**Kick-off: fusible plug-in switch unit for overhead busway**

Factories that move machines often want to feed each one from the busway overhead. They need a steel-cased unit that plugs onto the duct and supplies one machine through a hand-operated three-pole switch and three fuses. We plan 2,000 a year, as a middle-priced product.

**Rating.** 600 V AC, 60 A, 15 hp, 10 kA, with class H fuses 27 x 139.7 mm. Through air, keep 25.4 mm between phases and 12.7 mm to earthed metal. Indoors, IP20, 10,000 operations.

**Busway (fixed).** The duct is 146 mm high, with outer lips 24 deep and 10 high. Its three bars are 6.35 thick, one above the other at 48 mm centres, 16 behind the face. At each outlet the upper lip is bare metal, and the lower has a notch 27 mm right of the bars' contact line. Earth must connect at least 3 mm before the phases.

**Room.** At most 480 mm along the duct with the cover shut. The enclosure may be 300 mm high, or 450 with the handle in any position. Nothing may pass 300 mm from the duct's face while the handle moves. One fitter lifts it: 12 kg at most.

**Use.** It is switched from the floor with a pole whose hook is 15 mm thick: up is ON. It takes 80 N at most and survives 150 N. Switching speed must not depend on the operator.

**Safety.** The cover stays shut at ON, except for an electrician with a tool. The switch cannot close with the cover open. The unit cannot be plugged in or pulled off at ON. Padlocks hold OFF (8 mm shackle) and the cover (4 mm). The cover opens at least 120 degrees and stays earthed.

**Load side.** Copper wires up to 4 AWG, through 3/4 or 1 inch conduit.

We are a sheet-metal switchgear shop. The volume will not pay for dedicated press tools for large sheet parts, and assembly is by hand.

## Design

**What the duct and the pole demand**

The unit has three hard cases: 60 A all day, a 10 kA fault, and a careless 150 N pull on the handle. With the handle's eye at 194 mm, that pull is 150 x 0.194 = 29 Nm on the mechanism.

**Fitting three poles into 300 mm of height**

1. *Poles run along the duct.* The bars lie one above the other at 48 mm, so each phase keeps its own level from stab to switch, fuse and lug. The straps of one pole span 316 mm. Upright poles, side by side, would let the switch turn on the handle's own shaft, but 316 mm does not fit a 300 mm enclosure and the phases would have to cross. The price of my choice is a right-angle drive. The box becomes 400 x 255 x 150.

2. *The handle sits on the left end wall.* On the cover it would need a coupling that parts whenever the cover opens. On the end wall it swings in an upright plane, which suits a pole from below. Its shaft runs above the top pole, 50 mm in front of the duct. The tip's radius is 207 mm, so it sweeps 257 mm from the duct's face. The eye is 20 mm, for the 15 mm hook.

**Taking the speed out of the operator's hand**

3. *A spring over dead centre throws the switch.* A handle joined directly to the blades loses, because a slow hand would draw a long arc. The spring has 3.6 mm wire, 22 mm outside and 10 coils: 81,500 x 3.6⁴ / (8 x 18.4³ x 10) = 27.5 N/mm. It works from 112 N at OFF to 577 N at dead centre, 51 degrees into the crank's 90. The hardest point is about 28 degrees before dead centre: 419 N x 22.2 mm = 9.3 Nm, or 48 N at the eye, square to the handle, before friction. Straight down from ON, with the handle still 45 degrees above level, the pole needs 8.8 / (0.194 x cos 45°) = 64 N. The handle's curved slots give the crank 33 degrees of lost motion, so it can run ahead of the hand.

4. *A fork and a pin turn the corner.* The fork turns about the level shaft, and an 8 mm pin in the upright rotor lies between its ears. The ears leave about 53 degrees free, so in closing the blades stand still until the spring has passed dead centre. A bevel pair would move them with the hand. The rotor swings 50 degrees, and a steel bracket stops the pin 2.5 degrees beyond each end.

**Carrying 60 A and putting out the arc**

5. *Straps and blades are copper, contacts are sprung beryllium copper.* C17410 strip carries current and presses by itself, so no backing springs are needed. The smallest section is the blade's relief: 10 x 3 = 30 mm², or 2 A/mm². The open gap is about 20 mm.

6. *Each pole has five steel arc plates* between laminate cheeks. The blade's edge is relieved so that its tip parts last, under the plates. A hood closes the three arc rooms and vents to the left, behind the shut cover.

7. *Moulded bases keep the phases apart.* Barriers 57 mm high stand between the poles. The tightest air path, over a barrier between two fuse clips, is about 27 mm. The bases are BMC and the rotor is SMC, whose longer fibres suit its blows.

**Three refusals**

8. - *Cover at ON:* a horn on the fork stands before a catch inside the cover from about 12 degrees of crank. A screwdriver through a 12.5 x 2.5 slot frees the catch.
   - *Closing with the cover open:* the cover normally holds a bar back. Released, it slides 8 mm forward and traps a crank stud.
   - *Plugging or pulling at ON:* a crank stud drives a hook behind the duct's lip before the blades can touch.

**Meeting the busway and the fitter**

9. *Hanging.* Rails 147 mm apart take the 146 mm duct, and a finger enters the notch before the stabs reach the bars. Four strap clamps on M6 bolts then grip the lips.

10. *Earth.* A spring finger wipes onto the bare upper lip about 9 mm before the phases touch. The cover has its own 6 mm² lead, so its earthing does not rest on the hinges.

11. *Fuses and wires.* The clips' end stops are 142 mm apart for a 139.7 mm fuse. The lugs have 8.5 mm bores, with 52 mm of bending room beyond the barriers. Knockouts of 28 and 35 mm take the two conduits.

**Making 2,000 a year**

- Box and cover: 1.5 mm DC01, turret punched, bent, welded, powder coated. No dedicated press tool; holes keep clear of bends, except the duct hook's window, which runs through one.
- Mechanism plates: S355, the interlock bar S700MC, mostly 3 mm, laser cut and bent, which leaves outlines free.
- Handle: C45, bent soft, then hardened and tempered to 30 HRC.
- Hangers, straps, blades, nut plates, arc plates: small blanking tools.
- Stabs, jaws, clips: blanked and formed on a multi-slide; bend radii are at least twice the 1.2 mm strip.
- Bases and rotor: compression moulded, with draft. Hood: injection moulded PBT, 2.5 mm outer walls.
- Shaft and studs: turned from weldable S355. Shoulder rivets: cold headed.
- Drive pin: sawn from ground bar. Lugs: sawn from an aluminium extrusion. Chute cheeks: routed. Nameplate: laser cut. Springs: coiled.
- Bought: fuses, hinges, screws, nuts, pins, weld studs, terminals, P-clips.

**Order of assembly**

1. Weld the fittings to box and cover; coat both, with the seats of earth stab and earth lug masked. Bolt on earth stab and hangers.
2. Rivet the links to the mechanism plate, hook on their springs, bolt it in.
3. Weld the crank. Fit rod and main spring, held short by a keeper pin. Slide it in, draw the pin, add handle and hub cap.
4. Bolt contacts and lugs to the straps, screw these to the bases, and the bases to the box.
5. Lay in the rotor, turn its pin into the fork, fit bearing and bracket, then chutes and hood.
6. Fit earth lug and fuses.
7. Complete the cover on the bench, join its earth lead to the box, then rivet its hinges.

**Check against the brief**

- Along the duct 480: met, 426 over padlock ears and hinges.
- Enclosure height 300: met, 255. With handle 450: met, 392.
- From the duct's face 300: met, 257.
- Mass 12 kg: met, 10.2 kg.
- Handle force 80 N: to be measured; the calculated 64 N leaves 16 N for friction and the spring's tolerance.
- 150 N pull: to be tested. The handle is estimated at 300 MPa of about 750. In S355 the interlock bar's notch would reach yield locally. As this bar keeps the switch from closing with the cover open, it is cut from S700MC, which has about twice the yield strength and costs slightly more.
- Speed independent of the operator: the drive provides it; to be tested.
- Air distances: met inside the box, with about 27 mm between phases for the 25.4, and (46 - 18) / 2 = 14 mm from a stab to the edge of its window for the 12.7. Missed at the duct's lips, which come nearer than 12.7 mm to the spread outer stabs, unless the outlet has an insulating liner. The busway is fixed, so the switch base must bring its own: insulating walls beside the outer stabs, reaching past the stabs' tips, the walls' size and fit in the outlet still to be worked out on a length of the duct, as the brief gives its lips and bars but not its inside.
- Earth first by 3 mm: met, about 9.
- Three interlocks and the tool release: met by geometry; each unit is tested.
- Padlocks: met, holes of 9 and 5 mm.
- Cover 120 degrees: met, 175. Its earth lead clears the wall's cut edge by an estimated 6 mm, and less if clamped with a twist, so each unit's cover is swung as a check.
- Fit on the busway: met, 147 mm between the rails for the 146 mm duct, stabs at 48 mm, finger 27 mm to their right.
- Pole: met, a 20 mm eye for the 15 mm hook, and up is ON.
- Fuses, wires, conduit: met.
- 60 A heating, 15 hp, 10 kA, IP20: to be tested.
- 10,000 operations: missed by estimate, and to be tested once that is mended. The rotor's head may see 65 of about 80 MPa at each blow (an estimate); watch it and the crank studs' welds. That is too much for 10,000 blows, and a broken head could leave the blades closed at OFF: it must be thickened round the pin, as far as a fatigue sum asks, and the fork, 6 mm away, must clear it. The sum must also cover the 19 mm neck below the head, which carries the same blow.
- Middle price: not costed.

The model below still lacks the stab walls and the thicker rotor head. No unit may be released without both.

design.py (build123d, millimetres) builds the pieces and their assembly, and ends with product, the parts list, where each made piece names the folder of its shop programs. Its other words: bodies: what moves as one, the first standing still; joins: how the copies of a body hold; joints: a tree, each at 0 in the pose drawn; after: joints that move first; holds_by: the pair that keeps a setting, or hand, or load; stops: copies that meet at the end of a range; loops: pins that close a linkage; followers: pushed along until they touch; springs: their two ends; order: each copy with the way it comes from, and how far; show: about six seconds of the product at work; stands: false if it is held, hung or bolted down; mounted: what a wall, door or bench holds; set: formed after fitting; along: threaded on before the wire is fixed; pushed: stays until it is moved on; seat: steadied by a rider; yearly: how many are made in a year; spec: the ratings, loads, sizes and flows of such a product; tools: tool points with their payload; harnesses: wires and cables with their ends, holds and runs, cut to length. Part 1 of 2:

FILE: design.py
"""Fusible busway plug-in unit: three poles, 60 A, 600 V AC."""
from math import asin, atan2, cos, degrees, hypot, radians, sin, tan

from build123d import *


SHEET, PLATE = 1.5, 3  # enclosure; mechanism and straps
DRAFT, PLAY = 1, 0.3
COAT = 0.1  # room for the powder coat on each side of a close hole

# Enclosure
LENGTH, HEIGHT = 400, 255
DEPTH, RIM, COVER_R, CORNER_GAP = 150, 16, 1, 0.2
HINGE_T, KNUCKLE, HINGE_Y, HINGE_HOLE = 1.1, 4.6, 19.5, (8.8, 17)
HINGE_Z = (55, 200)
WALL = SHEET + HINGE_T  # from the cover's edge to the box
NAMEPLATE, NAMEPLATE_AT, NAMEPLATE_RIVETS = (118, 110, 0.5), (72.5, 187.5), (110, 102)
LATCH_SLOT, LATCH_SLOT_X, LATCH_Z = (5, 19.5), 8.5, (183.5, 50.5)  # z: the slots' upper ends
RELEASE_SLOT, RELEASE_AT = (12.5, 2.5), (185.5, 221.5)
DIMPLE_D, DIMPLE_H, DIMPLE_X, DIMPLE_Z = 3.5, 0.6, (164, 180.5), 211
KNOCKOUT_D, KNOCKOUT_H, KNOCKOUT_X = (35, 28), 1, 362  # 1 and 3/4 inch conduit
KNOCKOUT_Y, KNOCKOUT_Z = 85, (99, 205)

# Lever and mechanism: places are (y, z) on the left wall
SLOPE, REACH, LEVER_W, EYE_D, TIP_R, TIP = 31, 194, 30, 20, 22, 13
LEVER_GAP, LEVER_OFFSET, LEVER_BEND, LEVER_R = 1, 16.5, 75.5, 1.5 * PLATE
LEVER_X = WALL - LEVER_GAP - PLATE
LEVER_MARKS, LEVER_MARK = [(-98, -8.5), (-90, 3.5), (-106, 3.5)], (3, 0.9)  # dimples on its inner face
PIVOT, THROW, DEAD_CENTRE = (100, 211), 90, 51
LAG, LEAD = 23, 10  # lost motion: how far the crank may stand behind the lever, and ahead of it
LEVER_HUB, NOTCH_R, STOP_ANGLES = 42, 36, (290, 310)  # a tooth in the hub's notch stops the lever
LOCK_W, LOCK_H, LOCK_HOLE, LOCK_GAP = 20, 26, 9, 2  # padlock ears
LOCK_FACE = LEVER_HUB + 1 + LEVER_R + PLATE  # from the shaft to the outside of the lever's ear
CAP_X = LEVER_X - PLAY - PLATE
PLATE_X = WALL + SHEET
LINK_X = PLATE_X + PLATE + 0.1  # latches, bar, hook and seat lie on the plate
CAM_X, CAM_T, FORK_X, BRACKET_X = 20, 5, 162, 172
SHAFT_HEX, SHAFT_D, JOURNAL_D = 13, 12, 10
SHAFT_ENDS, SHAFT_SHOULDERS, HEX_ENDS = (CAP_X, BRACKET_X + 5), (LINK_X, BRACKET_X - 0.6), (CAM_X, FORK_X + PLATE)
STUD_R, STUD_D, STUD_SPIGOT, STUD_THREAD, STUD_RELIEF = 26, 12, 10, (8, 14), (6.2, 2.5)
STUD_L = CAM_X - CAP_X - PLATE
CRANK_R, SEAT_DROP, SEAT_TAB, SEAT_W, ROD_L, ROD_W, ROD_SHOULDER = 34, 100, 14, 40, 108, 13, 13
RIVET_HEAD, RIVET_SHOULDER, RIVET_TAIL, RIVET_SINK = (13, 2.4), (8, 3.3), 6, 8.4
PIVOT_HOLE, JOURNAL_HOLE, TAIL_HOLE = RIVET_SHOULDER[0] + PLAY, JOURNAL_D + PLAY, 6.1
POST_D, POST_L, POST_NECK, POST_NECK_AT, POST_SPAN = 4, 10, (2.4, 1.8), 8, 32  # spring posts, DIN 1469
LATCH_PIVOT, LATCH_STOP, LATCH_POST, LATCH_SWING = 30, (45, -9), (13, -6), 9.5
BAR_GUIDE, BAR_TRAVEL, BAR_POST = (30, 149), 8, (60, 131)
HOOK_PIVOT, HOOK_SWING, HOOK_POST, HOOK_TOP = (90, 166), 7, (51.5, 66.5), 26
HOOK_WINDOW = (12, 171.5, 199.6)  # x to, z from, z to
PLATE_SCREWS, BRACKET_SCREWS, BEARING_SCREWS = [(40, 72), (64, 110), (139, 152)], [(191, 201), (191, 221)], [(133, 213), (151, 213)]
HORN_RADII, HORN_TIP = (28, 36), 172  # the fork's horn locks the cover
CATCH_PIVOT, CATCH_Z, CATCH_POST, CATCH_SWING = (FORK_X + PLATE + 1, 16), RELEASE_AT[1] - PLATE / 2, (-10, 16), 8
MAIN_SPRING = {"wire": 3.6, "outer": 22, "active_coils": 10, "free_length": 88, "ends": "closed"}
RETURN_SPRING = {"wire": 1, "outer": 10, "active_coils": 9, "free_length": 26, "ends": "hooks"}

# Switch: x as in the product, v across the poles, w up from the rear wall
PITCH, MIDDLE = 48, 99
POLES = (-PITCH, 0, PITCH)
BARRIERS = [k * PITCH / 2 for k in (-3, -1, 1, 3)]
FLOOR_Y = DEPTH - SHEET
SLAB, DECK, BARRIER_T, BARRIER_H = 4, 14, 5, 57
STRAP_W, STRAP_TOP = 18, DECK + PLATE
ROTOR_X, ROTOR_W, ROTOR_D, HUB_D = 142, FLOOR_Y - PIVOT[0], 19, 28
SWING, OVERTRAVEL = 50, 2.5  # the fork throws the rotor; its own stops lie further out
PIN_DROP, DRIVE_PIN, PIN_HOLE, SPRING_PIN = 30, (8, 56), 8.1, (3, 14)
CROSS_PIN, CROSS_HOLE, CROSS_PIN_BACK = (3, 20), (3.4, 27), 5
BLADE_L, BLADE_W, BLADE_TAIL, BLADE_RELIEF = 62, 14, 29, 4
JAW_FLARE, ARC_NOTCH = 3.2, 8  # these take in a blade that stands askew in its slot
CONTACT_T, CONTACT_W, CLIP_W, CLIP_STOP, STAB_GAP = 1.2, 18, 14, 11, 2
NUT_PLATE = (14, 10, 5)
STAB_X, JAW_X, HINGE_CONTACT_X, CLIP_X, LUG_X = 58, 91, 166, (188, 308), 343
LINE_STRAP = {"ends": (46, 114), "bolts": (STAB_X, JAW_X), "screws": (75, 107)}
FUSE_STRAP = {"ends": (156, 210), "bolts": (HINGE_CONTACT_X, CLIP_X[0]), "screws": (203,)}
LOAD_STRAP = {"ends": (286, 362), "bolts": (CLIP_X[1], LUG_X), "screws": (293, 355)}
SWITCH_BASE, FUSE_BASE, HOOD_END, HOOD_T, HOOD_H = (40, 214), (280, 344), 175, 2.5, 51
SLABS, STAB_WINDOW = ((33, 223), (273, 375)), (46, 142)  # these keep 25.4 of surface between live metal and the box
BASE_SCREWS, BASE_SINK, HOOD_SCREWS, HOOD_EAR = ((95, 195), (292, 336)), (8.4, 6.4), (56, 110), 79
PILOT = (3.75, 3.5)  # cored for 4.2 tapping screws: mouth, floor
SLEEVE, SLEEVE_H = 26, 12
CHEEK_X, CHEEK_V, CHEEK_FOOT, CHEEK_R, CHEEK_SLOT = (70, 112), 13.5, 8, 1, (11, SHEET + PLAY)
ARC_ANGLES, ARC_RADII, ARC_TAB = range(14, 39, 6), (50, 73), (55, 65)
FUSE_D, FUSE_L, FERRULE, FUSE_H = 27, 139.7, 15.9, 21  # UL 248 class H, 60 A, 600 V
LUG_W, LUG_H, LUG_TANG, LUG_BORE, LUG_BORE_H, LUG_SCREW = STRAP_W, 28, 2.5, 8.5, 12.5, 14  # 14 to 2 AWG; the box has bending room for 3 AWG

# Earth: places are (x, z) on the rear wall and the cover, (y, z) on the right wall
EARTH_LUG_AT, PEG_D, PEG_H = (330, 212), 4, 0.9
EARTH_STAB_BOLTS = (28, 40)  # above the duct
BOND_ON_COVER, BOND_ON_BOX, BOND_FLANGE, BOND_WASHER = (379, 107), (51, 189), 1, 1.2
SLANT_ON_COVER, SLANT_ON_BOX = 15, 30  # the cover's lead leaves both studs downward at a slant, so that its loop swings out clear of the box's edge
BOND_TAIL, BOND_LOOP = 25, 230  # from each terminal to the middle of its P-clip, and between the P-clips
BOND_WAY = [(370, 30, 100), (340, 50, 60), (340, 30, 22)]  # the loop hangs behind the shut cover, in front of the load wires
RING_T, RING_REACH, RING_TUBE = 1.7, 18.25, 5.5
P_CLIP_D, P_CLIP_W, P_CLIP_T, P_CLIP_BEND, P_CLIP_HX, P_CLIP_END = 5, 12, 0.8, 1.5, 11.5, 17.5  # bore; band; from the lead to the stud and the legs' end
LINER_T, LINER_W, LINER_RUN, LINER_ARC = 1.5, 14.4, 3.62, 272
P_CLIP_H, P_CLIP_LEGS = P_CLIP_D / 2 + LINER_T + P_CLIP_T, 2 * P_CLIP_T + 0.2

# Busway: duct 146 high with lips 24 deep and 10 high, bars 6.35 thick at PITCH, 16 behind its face; at each outlet the upper lip is bare and the lower one notched
DUCT_H, LIP, RAIL_L, FINGER_L = 147, 24, 220, 45
FINGER_X, TOE_TAPER = 85, 12  # these keep finger and hangers over 12.7 from the spread stabs
HANGER_SPAN, HANGER_W, HANGER_STUD, HANGER_HEEL, LIP_GRIP = 340, 32, 8, 12, 9
HANGER_SPRING = {"wire": 1, "outer": 12, "active_coils": 6, "free_length": 34, "fitted_length": LIP, "ends": "closed"}

UP = (Align.CENTER, Align.CENTER, Align.MIN)
DOWN = (Align.CENTER, Align.CENTER, Align.MAX)
FLIP, HALF_TURN = Rot(180, 0, 0), Rot(0, 0, 180)


def polar(r, angle, about=(0, 0)):
    return about[0] + r * cos(radians(angle)), about[1] + r * sin(radians(angle))


STUDS = [polar(STUD_R, SLOPE + k, PIVOT) for k in (180, 0)]
CRANK_PIN = polar(CRANK_R, 270 + DEAD_CENTRE, PIVOT)
SEAT_PIVOT = (PIVOT[0], PIVOT[1] - SEAT_DROP)
ROD = Vector(SEAT_PIVOT) - Vector(CRANK_PIN)
ROD_ANGLE, ROD_X = degrees(atan2(ROD.Y, ROD.X)), CAM_X + CAM_T + 0.1
MAIN_SPRING["fitted_length"] = round(ROD.length + SEAT_TAB - ROD_SHOULDER, 2)
HOOKED = (POST_NECK[0] + RETURN_SPRING["wire"]) / 2  # from a post's axis to the spring's end
RETURN_SPRING["fitted_length"] = round(hypot(POST_SPAN, LINK_X - PLATE_X) + 2 * HOOKED, 2)
HOOK_EYE = Vector(HOOK_PIVOT) + Vector(HOOK_POST).rotate(Axis.Z, HOOK_SWING)
RETURN_SPRINGS = [*[((LATCH_POST[0], z + LATCH_POST[1]), 90) for z in LATCH_Z], (BAR_POST, 180), ((HOOK_EYE.X, HOOK_EYE.Y), 180)]  # moving post, way of the pull
PLATE_POSTS = [polar(POST_SPAN, way, at) for at, way in RETURN_SPRINGS]
PLATE_RIVETS = [*[(LATCH_PIVOT, z) for z in LATCH_Z], BAR_GUIDE, HOOK_PIVOT, SEAT_PIVOT, *[(LATCH_STOP[0], z + LATCH_STOP[1]) for z in LATCH_Z]]
PIN_Z = PIVOT[1] - PIN_DROP - MIDDLE
ROTOR_HEAD, ROTOR_END = PIN_Z + 11, PIN_Z + 16
BEARING_Z = MIDDLE + ROTOR_HEAD + 1


def on_wall(x, at=(0, 0), turn=0):
    """A place on the left wall's plane: own x and y along the product's y and z."""
    return Plane.YZ.offset(x).location * Location((*at, 0), turn)


def on_floor(x=0, v=0, w=0):
    """A place over the rear wall: own z toward the cover."""
    return Plane.XZ.location * Pos(x, MIDDLE + v, w - FLOOR_Y)


def strip(path, t, r):
    """The section of a bent strip about its middle line; r: the inside radius, or one for each bend."""
    at, *corners = map(Vector, path)
    with BuildSketch() as section:
        with BuildLine(mode=Mode.PRIVATE) as middle:
            for corner, onward, inside in zip(corners, corners[1:], r if isinstance(r, list) else [r] * len(path)):
                into, out = (corner - at).normalized(), (onward - corner).normalized()
                setback = (inside + t / 2) * tan(radians(into.get_angle(out)) / 2)
                Line(at, corner - into * setback)
                at = corner + out * setback
                TangentArc(corner - into * setback, at, tangent=into)
            Line(at, corners[-1])
        for side in (Side.LEFT, Side.RIGHT):
            make_face(middle.wire().offset_2d(t / 2, side=side).edges())
    return section.sketch


def flange(at, way, wide, high, t, r):
    """A flange that turns up from a sheet on z = 0; its bend begins at `at` and runs out along `way`."""
    with BuildPart() as bent:
        with BuildSketch(Plane.XZ):
            add(strip([(-1, t / 2), (r + t / 2, t / 2), (r + t / 2, high)], t, r))
        extrude(amount=wide / 2, both=True)
    return Location((*at, 0), way) * bent.part


def tray(long, wide, high, r):
    """Four walls folded up from one sheet; the long ones lap the short ones."""
    x, y = long / 2 - r - SHEET, wide / 2 - r - SHEET
    with BuildPart() as folded:
        Box(2 * x, 2 * y, SHEET, align=UP)
        for at, way, span in (((x, 0), 0, y), ((0, y), 90, x), ((-x, 0), 180, y), ((0, -y), 270, x)):
            add(flange(at, way, 2 * span, high, SHEET, r))
        with BuildSketch(Plane.XY.offset(r + SHEET)):
            with GridLocations(0, wide - SHEET, 1, 2):
                Rectangle(long, SHEET)
            with GridLocations(long - SHEET, 0, 2, 1):
                Rectangle(SHEET, wide - 2 * (SHEET + CORNER_GAP))
        extrude(amount=high - r - SHEET)
    return folded.part.fix()


def block(x0, x1, wide, w0, w1, across=(0,)):
    """Drafted blocks of a moulding, one at each v: the root lies at w0."""
    with BuildPart() as blocks:
        with BuildSketch(Plane.XY.offset(w0)):
            with Locations([((x0 + x1) / 2, v) for v in across]):
                Rectangle(x1 - x0, wide)
        extrude(amount=abs(w1 - w0), taper=DRAFT)
        if w1 < w0:
            mirror(about=Plane.XY.offset(w0), mode=Mode.REPLACE)
    return blocks.part


def stud_slots(play, end_play, first=SLOPE - THROW, last=SLOPE):
    """The ways of both studs about the shaft, from one angle to the other."""
    short = degrees((play - end_play) / STUD_R)
    with BuildSketch() as slots:
        for side in (0, 180):
            SlotArc(Edge.make_circle(STUD_R, start_angle=side + first + short, end_angle=side + last - short), STUD_D + 2 * play)
    return slots.sketch


def sector(inner, outer, first, last):
    """A part of a ring, from one angle to the other."""
    with BuildSketch() as ring:
        Polygon((0, 0), *[polar(3 * outer, a) for a in (first, (first + last) / 2, last)], align=None)
        Circle(outer, mode=Mode.INTERSECT)
        Circle(inner, mode=Mode.SUBTRACT)
    return ring.sketch


# ---------------------------------------------------------------- enclosure

def make_cover():
    with BuildPart() as cover:
        add(Pos(LENGTH / 2, 0, HEIGHT / 2) * Rot(-90, 0, 0) * tray(LENGTH, HEIGHT, RIM, COVER_R))
        with BuildSketch(Plane.XZ):
            with Locations([(LATCH_SLOT_X, z - LATCH_SLOT[1] / 2) for z in LATCH_Z]):
                Rectangle(*LATCH_SLOT)
            with Locations(RELEASE_AT):
                Rectangle(*RELEASE_SLOT)
            with Locations(NAMEPLATE_AT), GridLocations(*NAMEPLATE_RIVETS, 2, 2):
                Circle(1.25 + COAT)
        extrude(amount=-SHEET, mode=Mode.SUBTRACT)
        for y, mode in ((0, Mode.SUBTRACT), (SHEET, Mode.ADD)):  # half shears that locate the catch's bracket
            with Locations(Plane.XZ.offset(-y)), Locations([(x, DIMPLE_Z) for x in DIMPLE_X]):
                Cylinder(DIMPLE_D / 2, DIMPLE_H, align=DOWN, mode=mode)
    return cover.part


def make_nameplate():
    with BuildPart() as plate:
        with BuildSketch():
            RectangleRounded(*NAMEPLATE[:2], 0.5)
            with GridLocations(*NAMEPLATE_RIVETS, 2, 2):
                Circle(1.25, mode=Mode.SUBTRACT)
        extrude(amount=NAMEPLATE[2])
    return plate.part


FLOOR_SCREWS = [(x, v) for pair in BASE_SCREWS for x in pair for v in BARRIERS[1:3]]
HINGE_RIVETS = [(HINGE_Y + HINGE_HOLE[0], z + side * HINGE_HOLE[1]) for z in HINGE_Z for side in (-1, 1)]


def make_box():
    knockouts = [*[(d, (LENGTH - WALL, KNOCKOUT_Y, z), (-1, 0, 0)) for d, z in zip(KNOCKOUT_D, KNOCKOUT_Z)],
                 *[(KNOCKOUT_D[0], (KNOCKOUT_X, KNOCKOUT_Y, z), (0, 0, way)) for z, way in ((WALL, 1), (HEIGHT - WALL, -1))]]
    with BuildPart() as box:
        add(Pos(LENGTH / 2, DEPTH, HEIGHT / 2) * Rot(90, 0, 0) * tray(LENGTH - 2 * WALL, HEIGHT - 2 * WALL, DEPTH - SHEET, SHEET))
        with BuildSketch(Plane.XZ.offset(-DEPTH)):  # rear wall
            with Locations((STAB_X, MIDDLE)):
                Rectangle(*STAB_WINDOW)
            with Locations((LENGTH / 2, MIDDLE)), GridLocations(HANGER_SPAN, DUCT_H + 2 * HANGER_STUD, 2, 2):
                Rectangle(6.5 + 2 * COAT, 6.5 + 2 * COAT)  # for the necks of carriage bolts DIN 603 M6
            with Locations(EARTH_LUG_AT, *[(STAB_X, MIDDLE + DUCT_H / 2 + v) for v in EARTH_STAB_BOLTS]):
                Circle(2.75)
            with Locations(BRACKET_SCREWS + BEARING_SCREWS):
                Circle(3)  # room to line up the bearings
        extrude(amount=SHEET, mode=Mode.SUBTRACT)
        with Locations([on_floor(x, v, -SHEET) * FLIP for x, v in FLOOR_SCREWS]):  # the heads lie flush on the duct's face
            CounterSinkHole(BASE_SINK[1] / 2, BASE_SINK[0] / 2, SHEET, 90)
        for y, mode in ((DEPTH, Mode.SUBTRACT), (FLOOR_Y, Mode.ADD)):  # half shears that keep the earth lug from turning
            with Locations(Plane.XZ.offset(-y)), Locations((EARTH_LUG_AT[0] + LUG_SCREW, EARTH_LUG_AT[1])), GridLocations(0, LUG_W + PEG_D + 2 * PLAY, 1, 2):
                Cylinder(PEG_D / 2, PEG_H, align=UP, mode=mode)
        with Locations((0, DEPTH - 6, HOOK_WINDOW[1])):  # runs through the bend
            Box(HOOK_WINDOW[0], 6, HOOK_WINDOW[2] - HOOK_WINDOW[1], align=Align.MIN, mode=Mode.SUBTRACT)
        with BuildSketch(Plane.YZ.offset(WALL)):  # left wall
            with Locations(PIVOT):
                Circle(STUD_R + STUD_D / 2 + 1.5)
            with Locations(PLATE_SCREWS):
                Circle(2.75)
        extrude(amount=SHEET, mode=Mode.SUBTRACT)
        with Locations(Plane.YZ.offset(LENGTH - WALL)), Locations(HINGE_RIVETS):
            Hole(1.65 + COAT, SHEET)
        for d, at, way in knockouts:
            for inward, mode in ((0, Mode.SUBTRACT), (SHEET, Mode.ADD)):
                with Locations(Plane(at, z_dir=way).offset(inward)):
                    Cylinder(d / 2, KNOCKOUT_H, align=UP, mode=mode)
    return box.part


def make_hinge_leaf(fixed):
    """A butt hinge 50 x 30, open flat; the fixed leaf carries the pin and is riveted, the other is welded."""
    side = 1 if fixed else -1
    with BuildPart() as leaf:
        with Locations((side * 8.75, 0)):
            Box(12.5, 50, HINGE_T, align=UP)
        for y in (-20, 0, 20) if fixed else (-10, 10):
            with Locations((side * 1.25, y)):
                Box(2.5, 9.85, HINGE_T, align=UP)
            with Locations((0, y, KNUCKLE / 2)):
                Cylinder(KNUCKLE / 2, 9.85, rotation=(90, 0, 0))
        with Locations((0, 0, KNUCKLE / 2)):
            Cylinder(1.2 if fixed else 1.23, 49.85, rotation=(90, 0, 0), mode=Mode.ADD if fixed else Mode.SUBTRACT)
        if fixed:
            with Locations((HINGE_HOLE[0], 0)), GridLocations(0, 2 * HINGE_HOLE[1], 1, 2):
                Hole(1.65)
    return leaf.part


def make_cover_catch():
    """About its pivot: the barb hooks behind the fork's horn. The tail lies behind the cover's slot, and a screwdriver pushed in there swings the barb aside."""
    cover = SHEET - CATCH_PIVOT[1]
    barb = PIVOT[0] - CATCH_PIVOT[1] - HORN_RADII[0] * cos(asin((CATCH_Z + PLATE - PIVOT[1]) / HORN_RADII[0])) + 1
    heel = Vector(-15, cover).rotate(Axis.Z, -CATCH_SWING)
    with BuildPart() as catch:
        with BuildSketch():
            Polygon(heel, (4, cover + 4), (12, cover), (27, cover), (27, cover + 7), (5, 8), (-5, 10), (-5, barb), (1, barb), (1, barb + 2), (-7, barb + 13), (-15, barb + 13), (-15, 0), align=None)
            fillet(vertices().filter_by(lambda p: p.Y > cover + 3), 1)
            Circle(PIVOT_HOLE / 2, mode=Mode.SUBTRACT)
            with Locations(CATCH_POST):
                Circle(POST_D / 2, mode=Mode.SUBTRACT)
        extrude(amount=PLATE)
    return catch.part


BRACKET_POST, BRACKET_Z = (CATCH_POST[0] + POST_SPAN, CATCH_POST[1]), CATCH_Z + PLATE_X - LINK_X
DIMPLE_SEATS = [Pos(x - CATCH_PIVOT[0], SHEET - CATCH_PIVOT[1], DIMPLE_Z - BRACKET_Z) * Rot(90, 0, 0) for x in DIMPLE_X]


def make_catch_bracket():
    """About the catch's pivot; its foot is welded over the cover's half shears."""
    cover, left, wide = SHEET - CATCH_PIVOT[1], -14, 44
    with BuildPart() as bracket:
        with BuildSketch():
            with Locations((left, cover + 2 * PLATE)):
                Rectangle(wide, 32, align=Align.MIN)
            fillet(vertices().group_by(Axis.Y)[-1], 3)
            with Locations(BRACKET_POST):
                Circle(POST_D / 2, mode=Mode.SUBTRACT)
        extrude(amount=PLATE)
        mirror(flange((left + wide / 2, cover + 2 * PLATE), 270, wide, 26, PLATE, PLATE), about=Plane.XY.offset(PLATE / 2))
        with Locations(FLIP):
            CounterSinkHole(TAIL_HOLE / 2, RIVET_SINK / 2, counter_sink_angle=90)
        with Locations(DIMPLE_SEATS):
            Hole(DIMPLE_D / 2 + 0.1, PLATE)
    return bracket.part


def make_latch():
    """About the upper end of its slot: the nose rides under the closing cover on a ramp, and springs up over it."""
    with BuildPart() as latch:
        with BuildSketch():
            Polygon((-2 * PLAY, -PLAY), (-2 * PLAY, 4), (-3, 4), (-8.5, -3.5), (-8.5, -9), (-2, -14), (16, -14), (LATCH_PIVOT + 5, -5), (LATCH_STOP[0] + 4, -5), (LATCH_STOP[0] + 4, 4), (LATCH_PIVOT, 4), (LATCH_PIVOT, -PLAY), align=None)
            fillet(vertices().filter_by(lambda p: p.X < -1 or p.X > LATCH_STOP[0]), 3)
            with Locations((LATCH_PIVOT, 0)):
                Circle(9)
                Circle(PIVOT_HOLE / 2, mode=Mode.SUBTRACT)
            with Locations((-3, -6)):
                Circle(2.5, mode=Mode.SUBTRACT)  # for a small padlock or a seal
            with Locations(LATCH_POST):
                Circle(POST_D / 2, mode=Mode.SUBTRACT)
        extrude(amount=PLATE)
    return latch.part


def make_guide_rail():
    with BuildPart() as rail:
        with BuildSketch(Plane.YZ):
            add(strip([(SHEET / 2, 19), (SHEET / 2, SHEET / 2), (LIP + 13, SHEET / 2), polar(12, 30, (LIP + 13, SHEET / 2))], SHEET, SHEET))
        extrude(amount=RAIL_L / 2, both=True)
    return rail.part


def make_hanger():
    """A strap clamp about its bolt: the heel stands on the rear wall, and the nut draws the toe onto the back of the duct's lip. Loosened, it slides clear, and its spring keeps it there."""
    heel, level = HANGER_HEEL - PLATE / 2, LIP + PLATE / 2
    with BuildPart() as hanger:
        with BuildSketch(Plane.YZ):
            add(strip([(-HANGER_STUD - LIP_GRIP, level), (heel, level), (heel, 0)], PLATE, PLATE))
        extrude(amount=HANGER_W / 2, both=True)
        chamfer(edges().filter_by(Axis.Z).group_by(Axis.Y)[0], TOE_TAPER)
        fillet(edges().filter_by(Axis.Z).sort_by(Axis.Y)[:4] + edges().filter_by(Axis.Y).group_by(Axis.Z)[0], 3)
        with BuildSketch(Plane.XY.offset(LIP - 2 * PLATE)):  # the slot runs through the bend
            with Locations((0, (HANGER_HEEL - LIP_GRIP) / 2)):
                SlotCenterToCenter(HANGER_HEEL + LIP_GRIP, 6.6, rotation=90)
        extrude(amount=3 * PLATE, mode=Mode.SUBTRACT)
        fillet(edges(Select.LAST).filter_by(Axis.Y).group_by(Axis.Z)[0], 1.5)
    return hanger.part


def make_locating_finger():
    """It enters the notch in the duct's lower lip before the stabs reach the bars, and keys the unit along the duct. Own x points to the duct, own y up from its lower edge."""
    low, high = -19, -1
    with BuildPart() as finger:
        with BuildSketch():
            Polygon((2 * PLATE, low), (20, low), (FINGER_L, -4), (FINGER_L, LIP_GRIP - 4), (FINGER_L - 8, LIP_GRIP), (14, LIP_GRIP), (14, high), (2 * PLATE, high), align=None)
            fillet(vertices().filter_by(lambda p: p.X > 10), 2)
        extrude(amount=PLATE)
        mirror(flange((2 * PLATE, (low + high) / 2), 180, high - low, 30, PLATE, PLATE), about=Plane.XY.offset(PLATE / 2))
    return finger.part


def make_padlock_ear():
    """About the shaft. The lever's ear slides past it, so a shackle through both is in shear; its tooth stops the lever at both ends."""
    root, high, (off, on) = -LOCK_FACE - LOCK_GAP - 2 * PLATE, LOCK_H + LEVER_GAP, STOP_ANGLES
    inner, outer = NOTCH_R + 1, LEVER_HUB + 1
    with BuildPart() as ear:
        with BuildSketch():
            Polygon((-LOCK_W / 2, root), (-LOCK_W / 2, root - 26), (32, root - 26), (32, -38), polar(outer, on), polar(inner, on), polar(inner, off), polar(outer, off), (15, root - 2), (LOCK_W / 2, root - 2), (LOCK_W / 2, root), align=None)
        extrude(amount=-PLATE)
        mirror(flange((0, root), 90, LOCK_W, high, PLATE, PLATE), about=Plane.XY)
        fillet(edges().filter_by(Axis.Y).group_by(Axis.Z)[0], 5)
        with Locations(Plane.XZ.offset(-root)), Locations((0, LOCK_HOLE - high)):
            Hole(LOCK_HOLE / 2)
    return ear.part


# ---------------------------------------------------------------- mechanism

def make_lever():
    """It turns freely on the shaft, and its slots push the studs only to dead centre. The eye lies at -x; own z points away from the box."""
    low, high, down = PLATE / 2, PLATE / 2 + LEVER_OFFSET, SLOPE + 90
    with BuildPart() as lever:
        with BuildSketch(Plane.XZ):
            add(strip([(0, low), (-LEVER_BEND, low), (-LEVER_BEND, high), (TIP_R - TIP - REACH, high)], PLATE, LEVER_R))
        extrude(amount=LEVER_W / 2, both=True)
        with BuildSketch(Plane.XY.offset(LEVER_OFFSET)):
            with Locations((TIP_R - TIP - REACH, 0)):
                Circle(TIP_R)
                Rectangle(2 * TIP_R, LEVER_W, mode=Mode.INTERSECT)
        extrude(amount=PLATE)
        with BuildSketch():  # the hub covers the hole in the wall
            Circle(LEVER_HUB)
            Rectangle(LEVER_HUB + 1, LOCK_W, rotation=down, align=(Align.MIN, Align.CENTER))
            Rectangle(LEVER_HUB + 15, LEVER_W, align=(Align.MAX, Align.CENTER))
            fillet(vertices().group_by(Axis.X)[1], 10)
            add(sector(NOTCH_R, LEVER_HUB + 1, SLOPE - STOP_ANGLES[1] - THROW, SLOPE - STOP_ANGLES[0]), mode=Mode.SUBTRACT)
            fillet(vertices().filter_by(lambda p: hypot(p.X, p.Y) < NOTCH_R + 1 and abs(p.Y) > 1), 1)
        extrude(amount=PLATE)
        add(flange(polar(LEVER_HUB + 1, down), down, LOCK_W, LOCK_H, PLATE, LEVER_R))
        fillet(edges().group_by(Axis.Z)[-1].sort_by(SortBy.LENGTH)[:2], 5)
        with Locations(Rot(0, 0, down) * Pos(LOCK_FACE, 0, LOCK_H - LOCK_HOLE) * Rot(0, 90, 0)):
            Hole(LOCK_HOLE / 2, PLATE)
        with BuildSketch():
            Circle(JOURNAL_HOLE / 2)
            add(stud_slots(0.5, 0, -LAG, LEAD))
        extrude(amount=PLATE, mode=Mode.SUBTRACT)
        with Locations((-REACH, 0)):
            Hole(EYE_D / 2)
        with Locations([(*at, LEVER_OFFSET) for at in LEVER_MARKS]):
            Cone(LEVER_MARK[0] / 2, 0, LEVER_MARK[1], align=UP, mode=Mode.SUBTRACT)
    return lever.part


def make_hub_cap():
    """Bolted to the studs, it keeps the lever on the shaft and covers its slots."""
    with BuildPart() as cap:
        Cylinder(NOTCH_R, PLATE, align=UP)
        Hole(JOURNAL_HOLE / 2)
        with PolarLocations(STUD_R, 2):
            Hole(STUD_THREAD[0] / 2 + 0.2)
    return cap.part


def make_mechanism_plate():
    with BuildPart() as plate:
        with BuildSketch():
            Polygon((3, 30), (56, 30), (56, 82), (80, 96), (118, 96), (146.5, 145), (146.5, 248), (60, 248), (3, 236), align=None)
            fillet(vertices(), 5)
            with Locations(PIVOT):
                Circle(JOURNAL_HOLE / 2, mode=Mode.SUBTRACT)
                add(stud_slots(0.5, 0.15), mode=Mode.SUBTRACT)  # their ends stop the crank
            with Locations(PLATE_SCREWS):
                Circle(2.75, mode=Mode.SUBTRACT)
            with Locations(PLATE_POSTS):
                Circle(POST_D / 2, mode=Mode.SUBTRACT)
        extrude(amount=PLATE)
        with Locations([Pos(at) * FLIP for at in PLATE_RIVETS]):
            CounterSinkHole(TAIL_HOLE / 2, RIVET_SINK / 2, counter_sink_angle=90)
    return plate.part


def make_shoulder_rivet():
    """Its tail is peened flush into a countersink."""
    (head, high), (shoulder, long), tail = RIVET_HEAD, RIVET_SHOULDER, RIVET_TAIL / 2
    with BuildPart() as rivet:
        with BuildSketch(Plane.XZ):
            Polygon((0, -PLATE), (RIVET_SINK / 2, -PLATE), (tail, RIVET_SINK / 2 - tail - PLATE), (tail, 0), (shoulder / 2, 0), (shoulder / 2, long), (head / 2, long), (head / 2, long + high), (0, long + high), align=None)
            fillet(vertices().group_by(Axis.Y)[-1].sort_by(Axis.X)[-1], 0.5)
        revolve(axis=Axis.Z)
    return rivet.part


def make_shaft():
    """Own z is the product's x. Cam and fork sit flush on the ends of the hexagon, which sets the angle between them."""
    with BuildPart() as shaft:
        with Locations((0, 0, SHAFT_ENDS[0])):
            Cylinder(JOURNAL_D / 2, SHAFT_ENDS[1] - SHAFT_ENDS[0], align=UP)
        chamfer(edges().filter_by(GeomType.CIRCLE), 0.5)
        with Locations((0, 0, SHAFT_SHOULDERS[0])):
            Cylinder(SHAFT_D / 2, SHAFT_SHOULDERS[1] - SHAFT_SHOULDERS[0], align=UP)
        with BuildSketch(Plane.XY.offset(HEX_ENDS[0])):
            RegularPolygon(SHAFT_HEX / 2, 6, major_radius=False)
        extrude(amount=HEX_ENDS[1] - HEX_ENDS[0])
    return shaft.part


def make_lever_stud():
    (m, thread), (neck, relief), long = STUD_THREAD, STUD_RELIEF, STUD_L
    with BuildPart() as stud:
        with BuildSketch(Plane.XZ):
            Polygon((0, -thread), (m / 2 - 1, -thread), (m / 2, 1 - thread), (m / 2, -relief), (neck / 2, -relief), (neck / 2, 0), (STUD_D / 2, 0), (STUD_D / 2, long), (STUD_SPIGOT / 2, long), (STUD_SPIGOT / 2, long + CAM_T), (0, long + CAM_T), align=None)
        revolve(axis=Axis.Z)
    return stud.part


CAM_PIN, CAM_SINK = polar(CRANK_R, 270 + DEAD_CENTRE), RIVET_SINK + 2 * (CAM_T - PLATE)


def make_cam():
    with BuildPart() as cam:
        with BuildSketch():
            SlotCenterToCenter(2 * STUD_R, 28, rotation=SLOPE)
            with Locations(Vector(CAM_PIN) / 2):
                SlotCenterToCenter(CRANK_R, 23, rotation=270 + DEAD_CENTRE)
            fillet(vertices().sort_by_distance((0, 0, 0))[:2], 6)
            RegularPolygon(SHAFT_HEX / 2 + 0.05, 6, major_radius=False, mode=Mode.SUBTRACT)
            with PolarLocations(STUD_R, 2, SLOPE):
                Circle(STUD_SPIGOT / 2 + 0.05, mode=Mode.SUBTRACT)
        extrude(amount=CAM_T)
        with Locations(Pos(CAM_PIN) * FLIP):
            CounterSinkHole(TAIL_HOLE / 2, CAM_SINK / 2, counter_sink_angle=90)
    return cam.part


def make_drive_fork():
    """Its ears meet the drive pin only past dead centre. The horn stands before the cover catch for as long as the blades can touch their jaws."""
    side = (FORK_X - ROTOR_X) * tan(radians(SWING / 2))
    touch = degrees(atan2(side, PIN_DROP) - asin(DRIVE_PIN[0] / 2 / cos(radians(SWING / 2)) / hypot(side, PIN_DROP)))
    front, rear, (inner, outer), spoke = 270 + touch, 270 + THROW - touch, HORN_RADII, CATCH_Z - PIVOT[1] - 1.5
    with BuildPart() as fork:
        with BuildSketch():
            Polygon((-spoke, 0), (-spoke, -outer), (outer, -outer), polar(outer + 5, rear + 20), (3, 12.5), align=None)
            Circle(outer, mode=Mode.INTERSECT)
            Circle(13.5)
            add(sector(inner, outer, HORN_TIP, 270))
            add(sector(PIN_DROP - DRIVE_PIN[0] / 2 - 1.5, outer + 1, front, rear), mode=Mode.SUBTRACT)
            fillet(vertices().filter_by(lambda p: 20 < hypot(p.X, p.Y) < inner + 1 and p.Y < -1), 1.5)
            RegularPolygon(SHAFT_HEX / 2 + 0.05, 6, major_radius=False, mode=Mode.SUBTRACT)
        extrude(amount=PLATE)
    return fork.part


def make_shaft_bracket():
    """About the shaft; its foot lies on the rear wall. The drive pin swings between its two prongs, which stop the rotor."""
    back, swing, tip = FLOOR_Y - PIVOT[0], radians(SWING / 2 + OVERTRAVEL), -PIN_DROP - 5
    stop, bend = (BRACKET_X + PLATE - ROTOR_X) * tan(swing) + DRIVE_PIN[0] / 2 / cos(swing), back - 2 * PLATE
    with BuildPart() as bracket:
        with BuildSketch():
            Polygon((bend, 18), (-12, 18), (-stop - 12, -12), (-stop - 12, tip), (-stop, tip), (-stop, -22), (stop, -22), (stop, tip), (stop + 12, tip), (stop + 12, -18), (bend, -18), align=None)
            fillet(vertices().filter_by(lambda p: p.X < bend - 1), 3)
            Circle(JOURNAL_HOLE / 2, mode=Mode.SUBTRACT)
        extrude(amount=PLATE)
        add(flange((bend, 0), 0, 36, 28, PLATE, PLATE))
        with Locations(Plane.YZ.offset(back)), Locations([(z - PIVOT[1], x - BRACKET_X) for x, z in BRACKET_SCREWS]):
            Hole(2.75, PLATE)
    return bracket.part


def make_rotor_bearing():
    """About the rotor: it takes the fork's push and the blow at the stops off the hood."""
    wide, bend = 34, ROTOR_W - 2 * PLATE
    with BuildPart() as bearing:
        with BuildSketch():
            Circle(wide / 2)
            Rectangle(wide, bend, align=(Align.CENTER, Align.MIN))
            Circle((ROTOR_D + PLAY) / 2, mode=Mode.SUBTRACT)
        extrude(amount=PLATE)
        add(flange((0, bend), 90, wide, 28, PLATE, PLATE))
        with Locations(Plane.XZ.offset(-ROTOR_W)), Locations([(x - ROTOR_X, z - BEARING_Z) for x, z in BEARING_SCREWS]):
            Hole(2.75, PLATE)
    return bearing.part


def make_guide_rod():
    with BuildPart() as rod:
        with BuildSketch():
            with Locations((ROD_SHOULDER, 0)):
                Rectangle(ROD_SHOULDER + 10, 22, align=(Align.MAX, Align.CENTER))
            fillet(vertices().group_by(Axis.X)[0], 10)
            Rectangle(ROD_L, ROD_W, align=(Align.MIN, Align.CENTER))
            fillet(vertices().group_by(Axis.X)[-1], 3)
            Circle(PIVOT_HOLE / 2, mode=Mode.SUBTRACT)
            with Locations((ROD.length + SEAT_TAB - 2.5, 0)):
                Circle(1.6, mode=Mode.SUBTRACT)  # a pin here keeps the spring short while the crank is fitted or taken out
        extrude(amount=PLATE)
    return rod.part


def make_spring_seat():
    """It rocks on its rivet, so that the spring always bears square; the rod slides in the notch."""
    with BuildPart() as seat:
        with BuildSketch():
            with Locations((SEAT_TAB - PLATE, 0)):
                Rectangle(SEAT_TAB - PLATE + 22, SEAT_W, align=(Align.MAX, Align.CENTER))
            fillet(vertices().group_by(Axis.X)[0], 10)
            Circle(PIVOT_HOLE / 2, mode=Mode.SUBTRACT)
        extrude(amount=PLATE)
        add(flange((SEAT_TAB - PLATE, 0), 0, SEAT_W, 30, PLATE, PLATE))
        with Locations((SEAT_TAB, 0, ROD_X - LINK_X - PLAY)):
            Box(3 * PLATE, ROD_W + 2 * PLAY, 20, align=UP, mode=Mode.SUBTRACT)
    return seat.part


def make_interlock_bar():
    """The shut cover holds it back. When the cover opens it slides forward, and its notch traps the front stud at OFF. At ON that stud keeps it back, so the switch can always be opened."""
    (y, z), (guide, level), arm = PIVOT, BAR_GUIDE, BAR_POST[0] - 5
    spare = 1.2  # round the studs, and behind the place where the cover holds it
    notch = STUDS[0][1] - STUD_D / 2 - spare
    with BuildPart() as bar:
        with BuildSketch():
            Polygon((SHEET, level - 9), (arm, level - 9), (arm, BAR_POST[1] - 7), (arm + 10, BAR_POST[1] - 7), (78, level), (78, 177), (96, 177), (y + 13, z - 14), (y + 13, z + 14), (y, z + 18), (y - 22, z + 18), (y - 22, notch), (58, notch), (58, level + 9), (SHEET, level + 9), align=None)
            fillet(vertices(), 2)
            with Locations((y + BAR_TRAVEL, z)):
                Circle(14)
            with Locations((y + BAR_TRAVEL / 2, z)):
                SlotCenterToCenter(BAR_TRAVEL + 2 * spare, SHAFT_D + PLAY, mode=Mode.SUBTRACT)
            with Locations((guide + (BAR_TRAVEL - spare) / 2, level)):
                SlotCenterToCenter(BAR_TRAVEL + spare, PIVOT_HOLE, mode=Mode.SUBTRACT)
            with Locations(PIVOT):
                add(stud_slots(spare, spare), mode=Mode.SUBTRACT)
            with Locations(STUDS[0]):
                SlotCenterToCenter(2 * BAR_TRAVEL, STUD_D + 2 * spare, mode=Mode.SUBTRACT)
            with Locations(BAR_POST):
                Circle(POST_D / 2, mode=Mode.SUBTRACT)
        extrude(amount=PLATE)
    return bar.part


def make_duct_hook():
    """Drawn down, about its pivot. As the crank leaves OFF the rear stud runs onto the ramp and drives the barb behind the duct's lip; the arc holds it there."""
    shaft, stud = Vector(PIVOT) - Vector(HOOK_PIVOT), (Vector(STUDS[1]) - Vector(HOOK_PIVOT)).rotate(Axis.Z, -HOOK_SWING)
    ramp = polar(STUD_D / 2 + PLAY, -35, (stud.X, stud.Y))
    barb, under = DEPTH + LIP + 1 - HOOK_PIVOT[0], MIDDLE + DUCT_H / 2 + 1.5 - HOOK_PIVOT[1]
    (y, z), back = HOOK_POST, FLOOR_Y - HOOK_PIVOT[0] - 1
    with BuildPart() as hook:
        with BuildSketch():
            Polygon((0, -8), (22, -6), (56, under), (barb, under), (barb, under - 10), (barb + 10, under - 10), (barb + 10, under + 9), (back + 6, HOOK_TOP), (back, HOOK_TOP),
                    (back, z + 5), (y - 5, z + 5), polar(4, 55, ramp), polar(-12, 55, ramp), (20, 20), (12, 10), (0, 8), align=None)
            fillet(vertices().filter_by(lambda p: p.X > 0), 1.5)
            with Locations(shaft):
                Circle(STUD_R + STUD_D / 2, mode=Mode.SUBTRACT)
            fillet(vertices().sort_by_distance(polar(-4, 55, ramp))[0], 5)
            Circle(9)
            Circle(PIVOT_HOLE / 2, mode=Mode.SUBTRACT)
            with Locations(HOOK_POST):
                Circle(POST_D / 2, mode=Mode.SUBTRACT)
        extrude(amount=PLATE)
    return hook.part


def make_spring(spring):
    r, wire, long = spring["outer"] / 2, spring["wire"], spring["fitted_length"]
    loop = 2 * r - wire if spring["ends"] == "hooks" else 0
    with BuildPart() as coil:
        with Locations((0, 0, long / 2)):
            Cylinder(r, long - 2 * loop)
            Hole(r - wire)
        if loop:
            with BuildSketch(Plane.XZ), Locations((0, long / 2)):
                SlotOverall(long, 2 * r - 0.2, rotation=90)
                SlotOverall(long - wire, 2 * (r - wire) + 0.2, rotation=90, mode=Mode.SUBTRACT)
            extrude(amount=wire / 2, both=True)
    return coil.part


# ---------------------------------------------------------------- switch

def base(ends, slab, screws, straps):
    """What both bases share: a slab, four barriers, and a plinth under each strap."""
    with BuildPart() as body:
        add(block(*slab, 2 * BARRIERS[-1] + 2, 0, SLAB))
        add(block(*ends, BARRIER_T, 0, BARRIER_H, BARRIERS))
        for strap in straps:
            x0, x1 = strap["ends"]
            add(block(x0 - 2, x1 + 2, STRAP_W + 7, 0, DECK, POLES))
            for x in strap["bolts"]:  # room for a head or a nut plate
                add(block(x - 7.5, x + 7.5, 11.5, DECK, DECK - 8, POLES), mode=Mode.SUBTRACT)
            with Locations([(x, v, DECK) for x in strap["screws"] for v in POLES]):
                Cone(PILOT[1] / 2, PILOT[0] / 2, 11, align=DOWN, mode=Mode.SUBTRACT)
        with Locations([(x, v) for x in screws for v in BARRIERS[1:3]]):
            Cone(5.5, 5.2, 17, align=UP)
            Cone(PILOT[0] / 2, PILOT[1] / 2, 13, align=UP, mode=Mode.SUBTRACT)
            Cone(BASE_SINK[1] / 2, BASE_SINK[1] / 2 - 2, 2, align=UP, mode=Mode.SUBTRACT)
    return body.part


def lips(x0, x1):
    """Ribs on both sides of a strap, that keep it and what is bolted to it from turning."""
    return block(x0, x1, 2.5, DECK, DECK + 8, [v + side * (STRAP_W / 2 + 1.45) for v in POLES for side in (-1, 1)])


def clip_ribs(x):
    """Ribs on both sides of a fuse clip, that keep it from turning."""
    return block(x - CLIP_W / 2 - 1, x + CLIP_W / 2 + 1, 3.5, 0, STRAP_TOP + 5, [v + side * 12.5 for v in POLES for side in (-1, 1)])


CHEEKS = [v + side * CHEEK_V for v in POLES for side in (-1, 1)]
HOOD_EARS = [(x, side * HOOD_EAR) for x in HOOD_SCREWS for side in (-1, 1)]


def make_switch_base():
    start, half = SWITCH_BASE[0], SLEEVE / 2
    with BuildPart() as body:
        add(base(SWITCH_BASE, SLABS[0], BASE_SCREWS[0], (LINE_STRAP, FUSE_STRAP)))
        add(block(start, start + BARRIER_T, 2 * BARRIERS[-1], 0, BARRIER_H))
        add(lips(CHEEK_X[0], LINE_STRAP["ends"][1]) + lips(FUSE_STRAP["ends"][0], HINGE_CONTACT_X + 9) + clip_ribs(CLIP_X[0]))
        add(block(CHEEK_X[0] - 3, CHEEK_X[1] + 3, 7, 0, DECK, CHEEKS))
        add(block(CHEEK_X[0] - 0.3, CHEEK_X[1] + 0.3, SHEET + 0.5, DECK, CHEEK_FOOT, CHEEKS), mode=Mode.SUBTRACT)
        add(block(STAB_X - half, STAB_X + half, SLEEVE, 0, -SLEEVE_H, POLES))  # leads the stabs through the wall
        add(block(STAB_X - 10, STAB_X + 10, 20, DECK, -SLEEVE_H, POLES), mode=Mode.SUBTRACT)
        with Locations(HOOD_EARS):
            Cone(7.5, 6.5, BARRIER_H, align=UP)
            with Locations((0, 0, BARRIER_H)):
                Cone(PILOT[1] / 2, PILOT[0] / 2, 12, align=DOWN, mode=Mode.SUBTRACT)
        with BuildSketch(Plane.XZ), Locations((ROTOR_X, ROTOR_W)):  # the rotor's seats
            Circle(ROTOR_D / 2 + 0.2)
            Trapezoid(ROTOR_D + 0.4, 10, 90 + DRAFT, align=(Align.CENTER, Align.MIN))
        extrude(amount=BARRIERS[-1] + BARRIER_T, both=True, mode=Mode.SUBTRACT)
    return body.part


def make_fuse_base():
    with BuildPart() as body:
        add(base(FUSE_BASE, SLABS[1], BASE_SCREWS[1], (LOAD_STRAP,)))
        add(lips(LUG_X - LUG_SCREW - 7, LUG_X + 6) + clip_ribs(CLIP_X[1]))
        add(block(FUSE_BASE[1] - 1, SLABS[1][1], BARRIER_T, 0, DECK, BARRIERS[1:3]))  # low where the wires bend
    return body.part


ROOF = BARRIER_H + HOOD_H - HOOD_T


def hood_outside():
    with BuildPart() as outside:
        add(block(SWITCH_BASE[0] + 1, HOOD_END, 2 * BARRIERS[-1] + 3, BARRIER_H, ROOF + HOOD_T))
        fillet(edges().filter_by(lambda e: e.center().Z > BARRIER_H + 1), 1.5 * HOOD_T)
    return outside.part

def hood_vents():
    """Slots in the roof's left edge, in front of the mechanism."""
    return block(SWITCH_BASE[0] - 1, SWITCH_BASE[0] + 9, 4, ROOF + HOOD_T, ROOF - 14, [v + k for v in POLES for k in (-9, 0, 9)])


def make_arc_hood():
    """It caps the rotor's seats, holds the chutes, and vents toward the left wall."""
    start = SWITCH_BASE[0] + 1
    with BuildPart() as hood:
        add(hood_outside())
        rooms = block(start + HOOD_T, HOOD_END - HOOD_T, PITCH - 2, BARRIER_H, ROOF, POLES)
        add(rooms.fillet(HOOD_T / 2, rooms.edges().filter_by(lambda e: e.center().Z > BARRIER_H + 1)), mode=Mode.SUBTRACT)
        add(block(CHEEK_X[0] - 3, CHEEK_X[1] + 3, SHEET + 5, ROOF, ROOF - 4, CHEEKS))
        fillet(edges(Select.LAST).group_by(Axis.Z)[-1], HOOD_T / 4)
        with BuildSketch(Plane.XY.offset(ROOF - 4)), Locations([(sum(CHEEK_X) / 2, v) for v in CHEEKS]):  # flared, to find the cheeks
            Rectangle(CHEEK_X[1] - CHEEK_X[0] + 2, SHEET + 2)
        extrude(amount=4, taper=12, mode=Mode.SUBTRACT)
        add(hood_vents(), mode=Mode.SUBTRACT)
        with Locations(Plane.XZ), Locations((ROTOR_X, ROTOR_W)):
            Hole(ROTOR_D / 2 + 0.4)
        with BuildSketch(Plane.XY.offset(BARRIER_H)):
            with Locations(HOOD_EARS):
                RectangleRounded(14, 14.5, 2)
                Circle(2.25, mode=Mode.SUBTRACT)
        extrude(amount=PLATE)
    return hood.part


def cross_pin_core():
    d, deep = CROSS_HOLE
    with BuildPart() as core:
        with BuildSketch(Plane.XY.offset(ROTOR_END - deep)), Locations(CROSS_PIN_AT):
            Circle(d / 2)
        extrude(amount=2 * deep, taper=-DRAFT / 2)
    return core.part


def make_rotor(pin_hole=True):
    """Own z runs up from the middle pole, and the blades lie along own x."""
    foot = [(BARRIERS[0] + k, BARRIERS[0] + k + 3.6) for k in (-5.5, 1.9)]  # astride the lowest barrier, these locate it
    collars = [(v + k, v + k + 3) for v in BARRIERS[1:] for k in (-6.5, 3.5)]  # against arc gas
    hubs = [*foot, *collars[:-1], *[(v - 8, v + 8) for v in POLES], (collars[-1][0], ROTOR_HEAD)]
    with BuildPart() as rotor:
        with BuildSketch(Plane.XZ):
            for low, high, d in [(foot[0][0] + 1, ROTOR_END, ROTOR_D), *[(*hub, HUB_D) for hub in hubs]]:
                with Locations((0, (low + high) / 2)):
                    Trapezoid(high - low, d / 2, 90 - 3 * DRAFT, rotation=-90, align=(Align.CENTER, Align.MIN))
            fillet(vertices().filter_by(lambda p: 1 < p.X < HUB_D / 2 - 1 and foot[1][1] < p.Y < ROTOR_HEAD - 1), 1.5)
        revolve(axis=Axis.Z)
        for way in (-1, 1):  # the blades' slots are narrowest in the middle
            with BuildSketch(Plane.YZ), Locations([(0, v) for v in POLES]):
                Rectangle(BLADE_W + PLAY, PLATE + PLAY)
            extrude(amount=way * HUB_D / 2, taper=-DRAFT / 2, mode=Mode.SUBTRACT)
        add(cross_pin_core(), mode=Mode.SUBTRACT)
        if pin_hole:
            with Locations(PIN_PLACE):
                Hole(PIN_HOLE / 2)
    return rotor.part


PIN_PLACE = Pos(0, 0, PIN_Z) * Rot(0, 0, -SWING / 2) * Rot(0, 90, 0)
CROSS_PIN_AT, SPRING_PIN_AT = polar(-CROSS_PIN_BACK, -SWING / 2), (HUB_D + SPRING_PIN[0] + PLAY) / 2


def make_drive_pin():
    """It slides into the rotor's head. A spring pin, tight in the steel and free in the moulding, keeps it there."""
    with BuildPart() as pin:
        with Locations((0, 0, -HUB_D / 2)):
            Cylinder(DRIVE_PIN[0] / 2, DRIVE_PIN[1], align=UP)
        with Locations(Pos(0, 0, -CROSS_PIN_BACK) * Rot(0, 90, 0)):
            Hole(CROSS_PIN[0] / 2)
    return pin.part


def make_blade():
    """Its fan-shaped tail never leaves the pivot contact; its edge is relieved over the jaw's inner end, so that the tip makes first and breaks last, under the arc plates."""
    with BuildPart() as blade:
        with BuildSketch():
            Polygon((0, 0), (0, -2 * BLADE_TAIL), (2 * BLADE_TAIL, -2 * BLADE_TAIL), (2 * BLADE_TAIL, BLADE_W / 2), (0, BLADE_W / 2), align=None)
            Polygon((0, 0), polar(99, 180), polar(99, -SWING - 15), align=None, mode=Mode.SUBTRACT)
            Circle(BLADE_TAIL, mode=Mode.INTERSECT)
            Circle((HUB_D + PLAY) / 2, mode=Mode.SUBTRACT)
            with Locations((HUB_D / 2 + 1, 0)):
                Rectangle(BLADE_L + HUB_D / 2 + 1, BLADE_W, align=(Align.MAX, Align.CENTER))
            Polygon((5 - BLADE_L, BLADE_W / 2), (JAW_X + CONTACT_W / 2 - ROTOR_X, BLADE_W / 2 - BLADE_RELIEF), (-BLADE_TAIL, BLADE_W / 2), align=None, mode=Mode.SUBTRACT)
            fillet(vertices().filter_by(lambda p: hypot(p.X, p.Y) > BLADE_TAIL - 1), 3)
            with Locations((-SPRING_PIN_AT, 0)):
                Circle(SPRING_PIN[0] / 2, mode=Mode.SUBTRACT)
        extrude(amount=PLATE / 2, both=True)
    return blade.part


def contact(half, wide, radii):
    """A sprung U of strip on its bolt; half: its middle line from the web to one tip."""
    with BuildPart() as clip:
        with BuildSketch(Plane.YZ):
            add(strip([(-v, w) for v, w in half[::-1]] + half, CONTACT_T, radii[::-1] + radii))
        extrude(amount=wide / 2, both=True)
        Hole(2.75, CONTACT_T)
    return clip.part


def make_jaw():
    v = (PLATE + CONTACT_T) / 2
    return contact([(9.2, CONTACT_T / 2), (v, 24), (v, 33.5), (v + JAW_FLARE, 39)], CONTACT_W, [2 * CONTACT_T] * 3)


def make_stab():
    """Its fingers spread over a busbar 6.35 thick."""
    v = (STAB_GAP + CONTACT_T) / 2
    return contact([(9.2, CONTACT_T / 2), (v, 36), (v, 41.5), (v + 4.5, 48)], CONTACT_W, [2 * CONTACT_T] * 3)


def make_earth_stab():
    """A spring finger that wipes onto the duct's bare upper lip before the stabs reach the bars. Own y runs up from the duct's top, own z to the duct."""
    t = CONTACT_T
    with BuildPart() as stab:
        with BuildSketch(Plane.YZ):
            add(strip([(EARTH_STAB_BOLTS[1] + 8, t / 2), (16, t / 2), (-1.8, LIP - 4), (8.5, LIP + 12)], t, 2 * t))
        extrude(amount=CONTACT_W / 2, both=True)
        with Locations([(0, v) for v in EARTH_STAB_BOLTS]):
            Hole(2.75)
    return stab.part


def make_nut_plate():
    with BuildPart() as nut:
        with BuildSketch():
            RectangleRounded(*NUT_PLATE[:2], 2.5)
        extrude(amount=NUT_PLATE[2])
        Hole(2.5)
    return nut.part


def make_fuse_clip():
    t, r, wrap = CONTACT_T, 2 * CONTACT_T, 15
    side = (FUSE_D + t) / 2 / cos(radians(wrap))
    neck = polar(5.8, 90 + wrap, (side, FUSE_H))
    with BuildPart() as clip:
        add(contact([(side - (FUSE_H - t / 2) * tan(radians(wrap)), t / 2), (side, FUSE_H), neck, polar(4.5, 60, neck)], CLIP_W, [r, FUSE_D / 2, r]))
        add(flange((CLIP_STOP - 1.5 * r, 0), 0, 10, 16, t, 1.5 * r))  # the fuse's end stop
    return clip.part


def make_strap(strap):
    with BuildPart() as bar:
        with BuildSketch():
            with Locations((sum(strap["ends"]) / 2, 0)):
                RectangleRounded(strap["ends"][1] - strap["ends"][0], STRAP_W, 2)
            for kind, d in (("bolts", 5.5), ("screws", 4.5)):
                with Locations([(x, 0) for x in strap[kind]]):
                    Circle(d / 2, mode=Mode.SUBTRACT)
        extrude(amount=PLATE)
    return bar.part


def make_arc_plate(staked=True):
    """Own x is the radius from the rotor. Its tabs are spread over the cheeks."""
    (inner, outer), half = ARC_RADII, CHEEK_V - SHEET / 2
    with BuildPart() as plate:
        with BuildSketch():
            for (x0, x1), wide in ((ARC_RADII, 2 * half), (ARC_TAB, 2 * (half + SHEET + (1.25 if staked else 1.5)))):
                with Locations(((x0 + x1) / 2, 0)):
                    RectangleRounded(x1 - x0, wide, 0.8)
            if staked:
                with Locations((sum(ARC_TAB) / 2, 0)), GridLocations(0, 2 * (half + SHEET) + 1.25, 1, 2):
                    Rectangle(ARC_TAB[1] - ARC_TAB[0] + 2, 1.25)
            with Locations((inner, 0)):
                SlotOverall(2 * (BLADE_L + 3 - inner), ARC_NOTCH, mode=Mode.SUBTRACT)
            chamfer(vertices().group_by(Axis.X)[0].sort_by(Axis.Y)[1:3], 3)
        extrude(amount=SHEET / 2, both=True)
    return plate.part
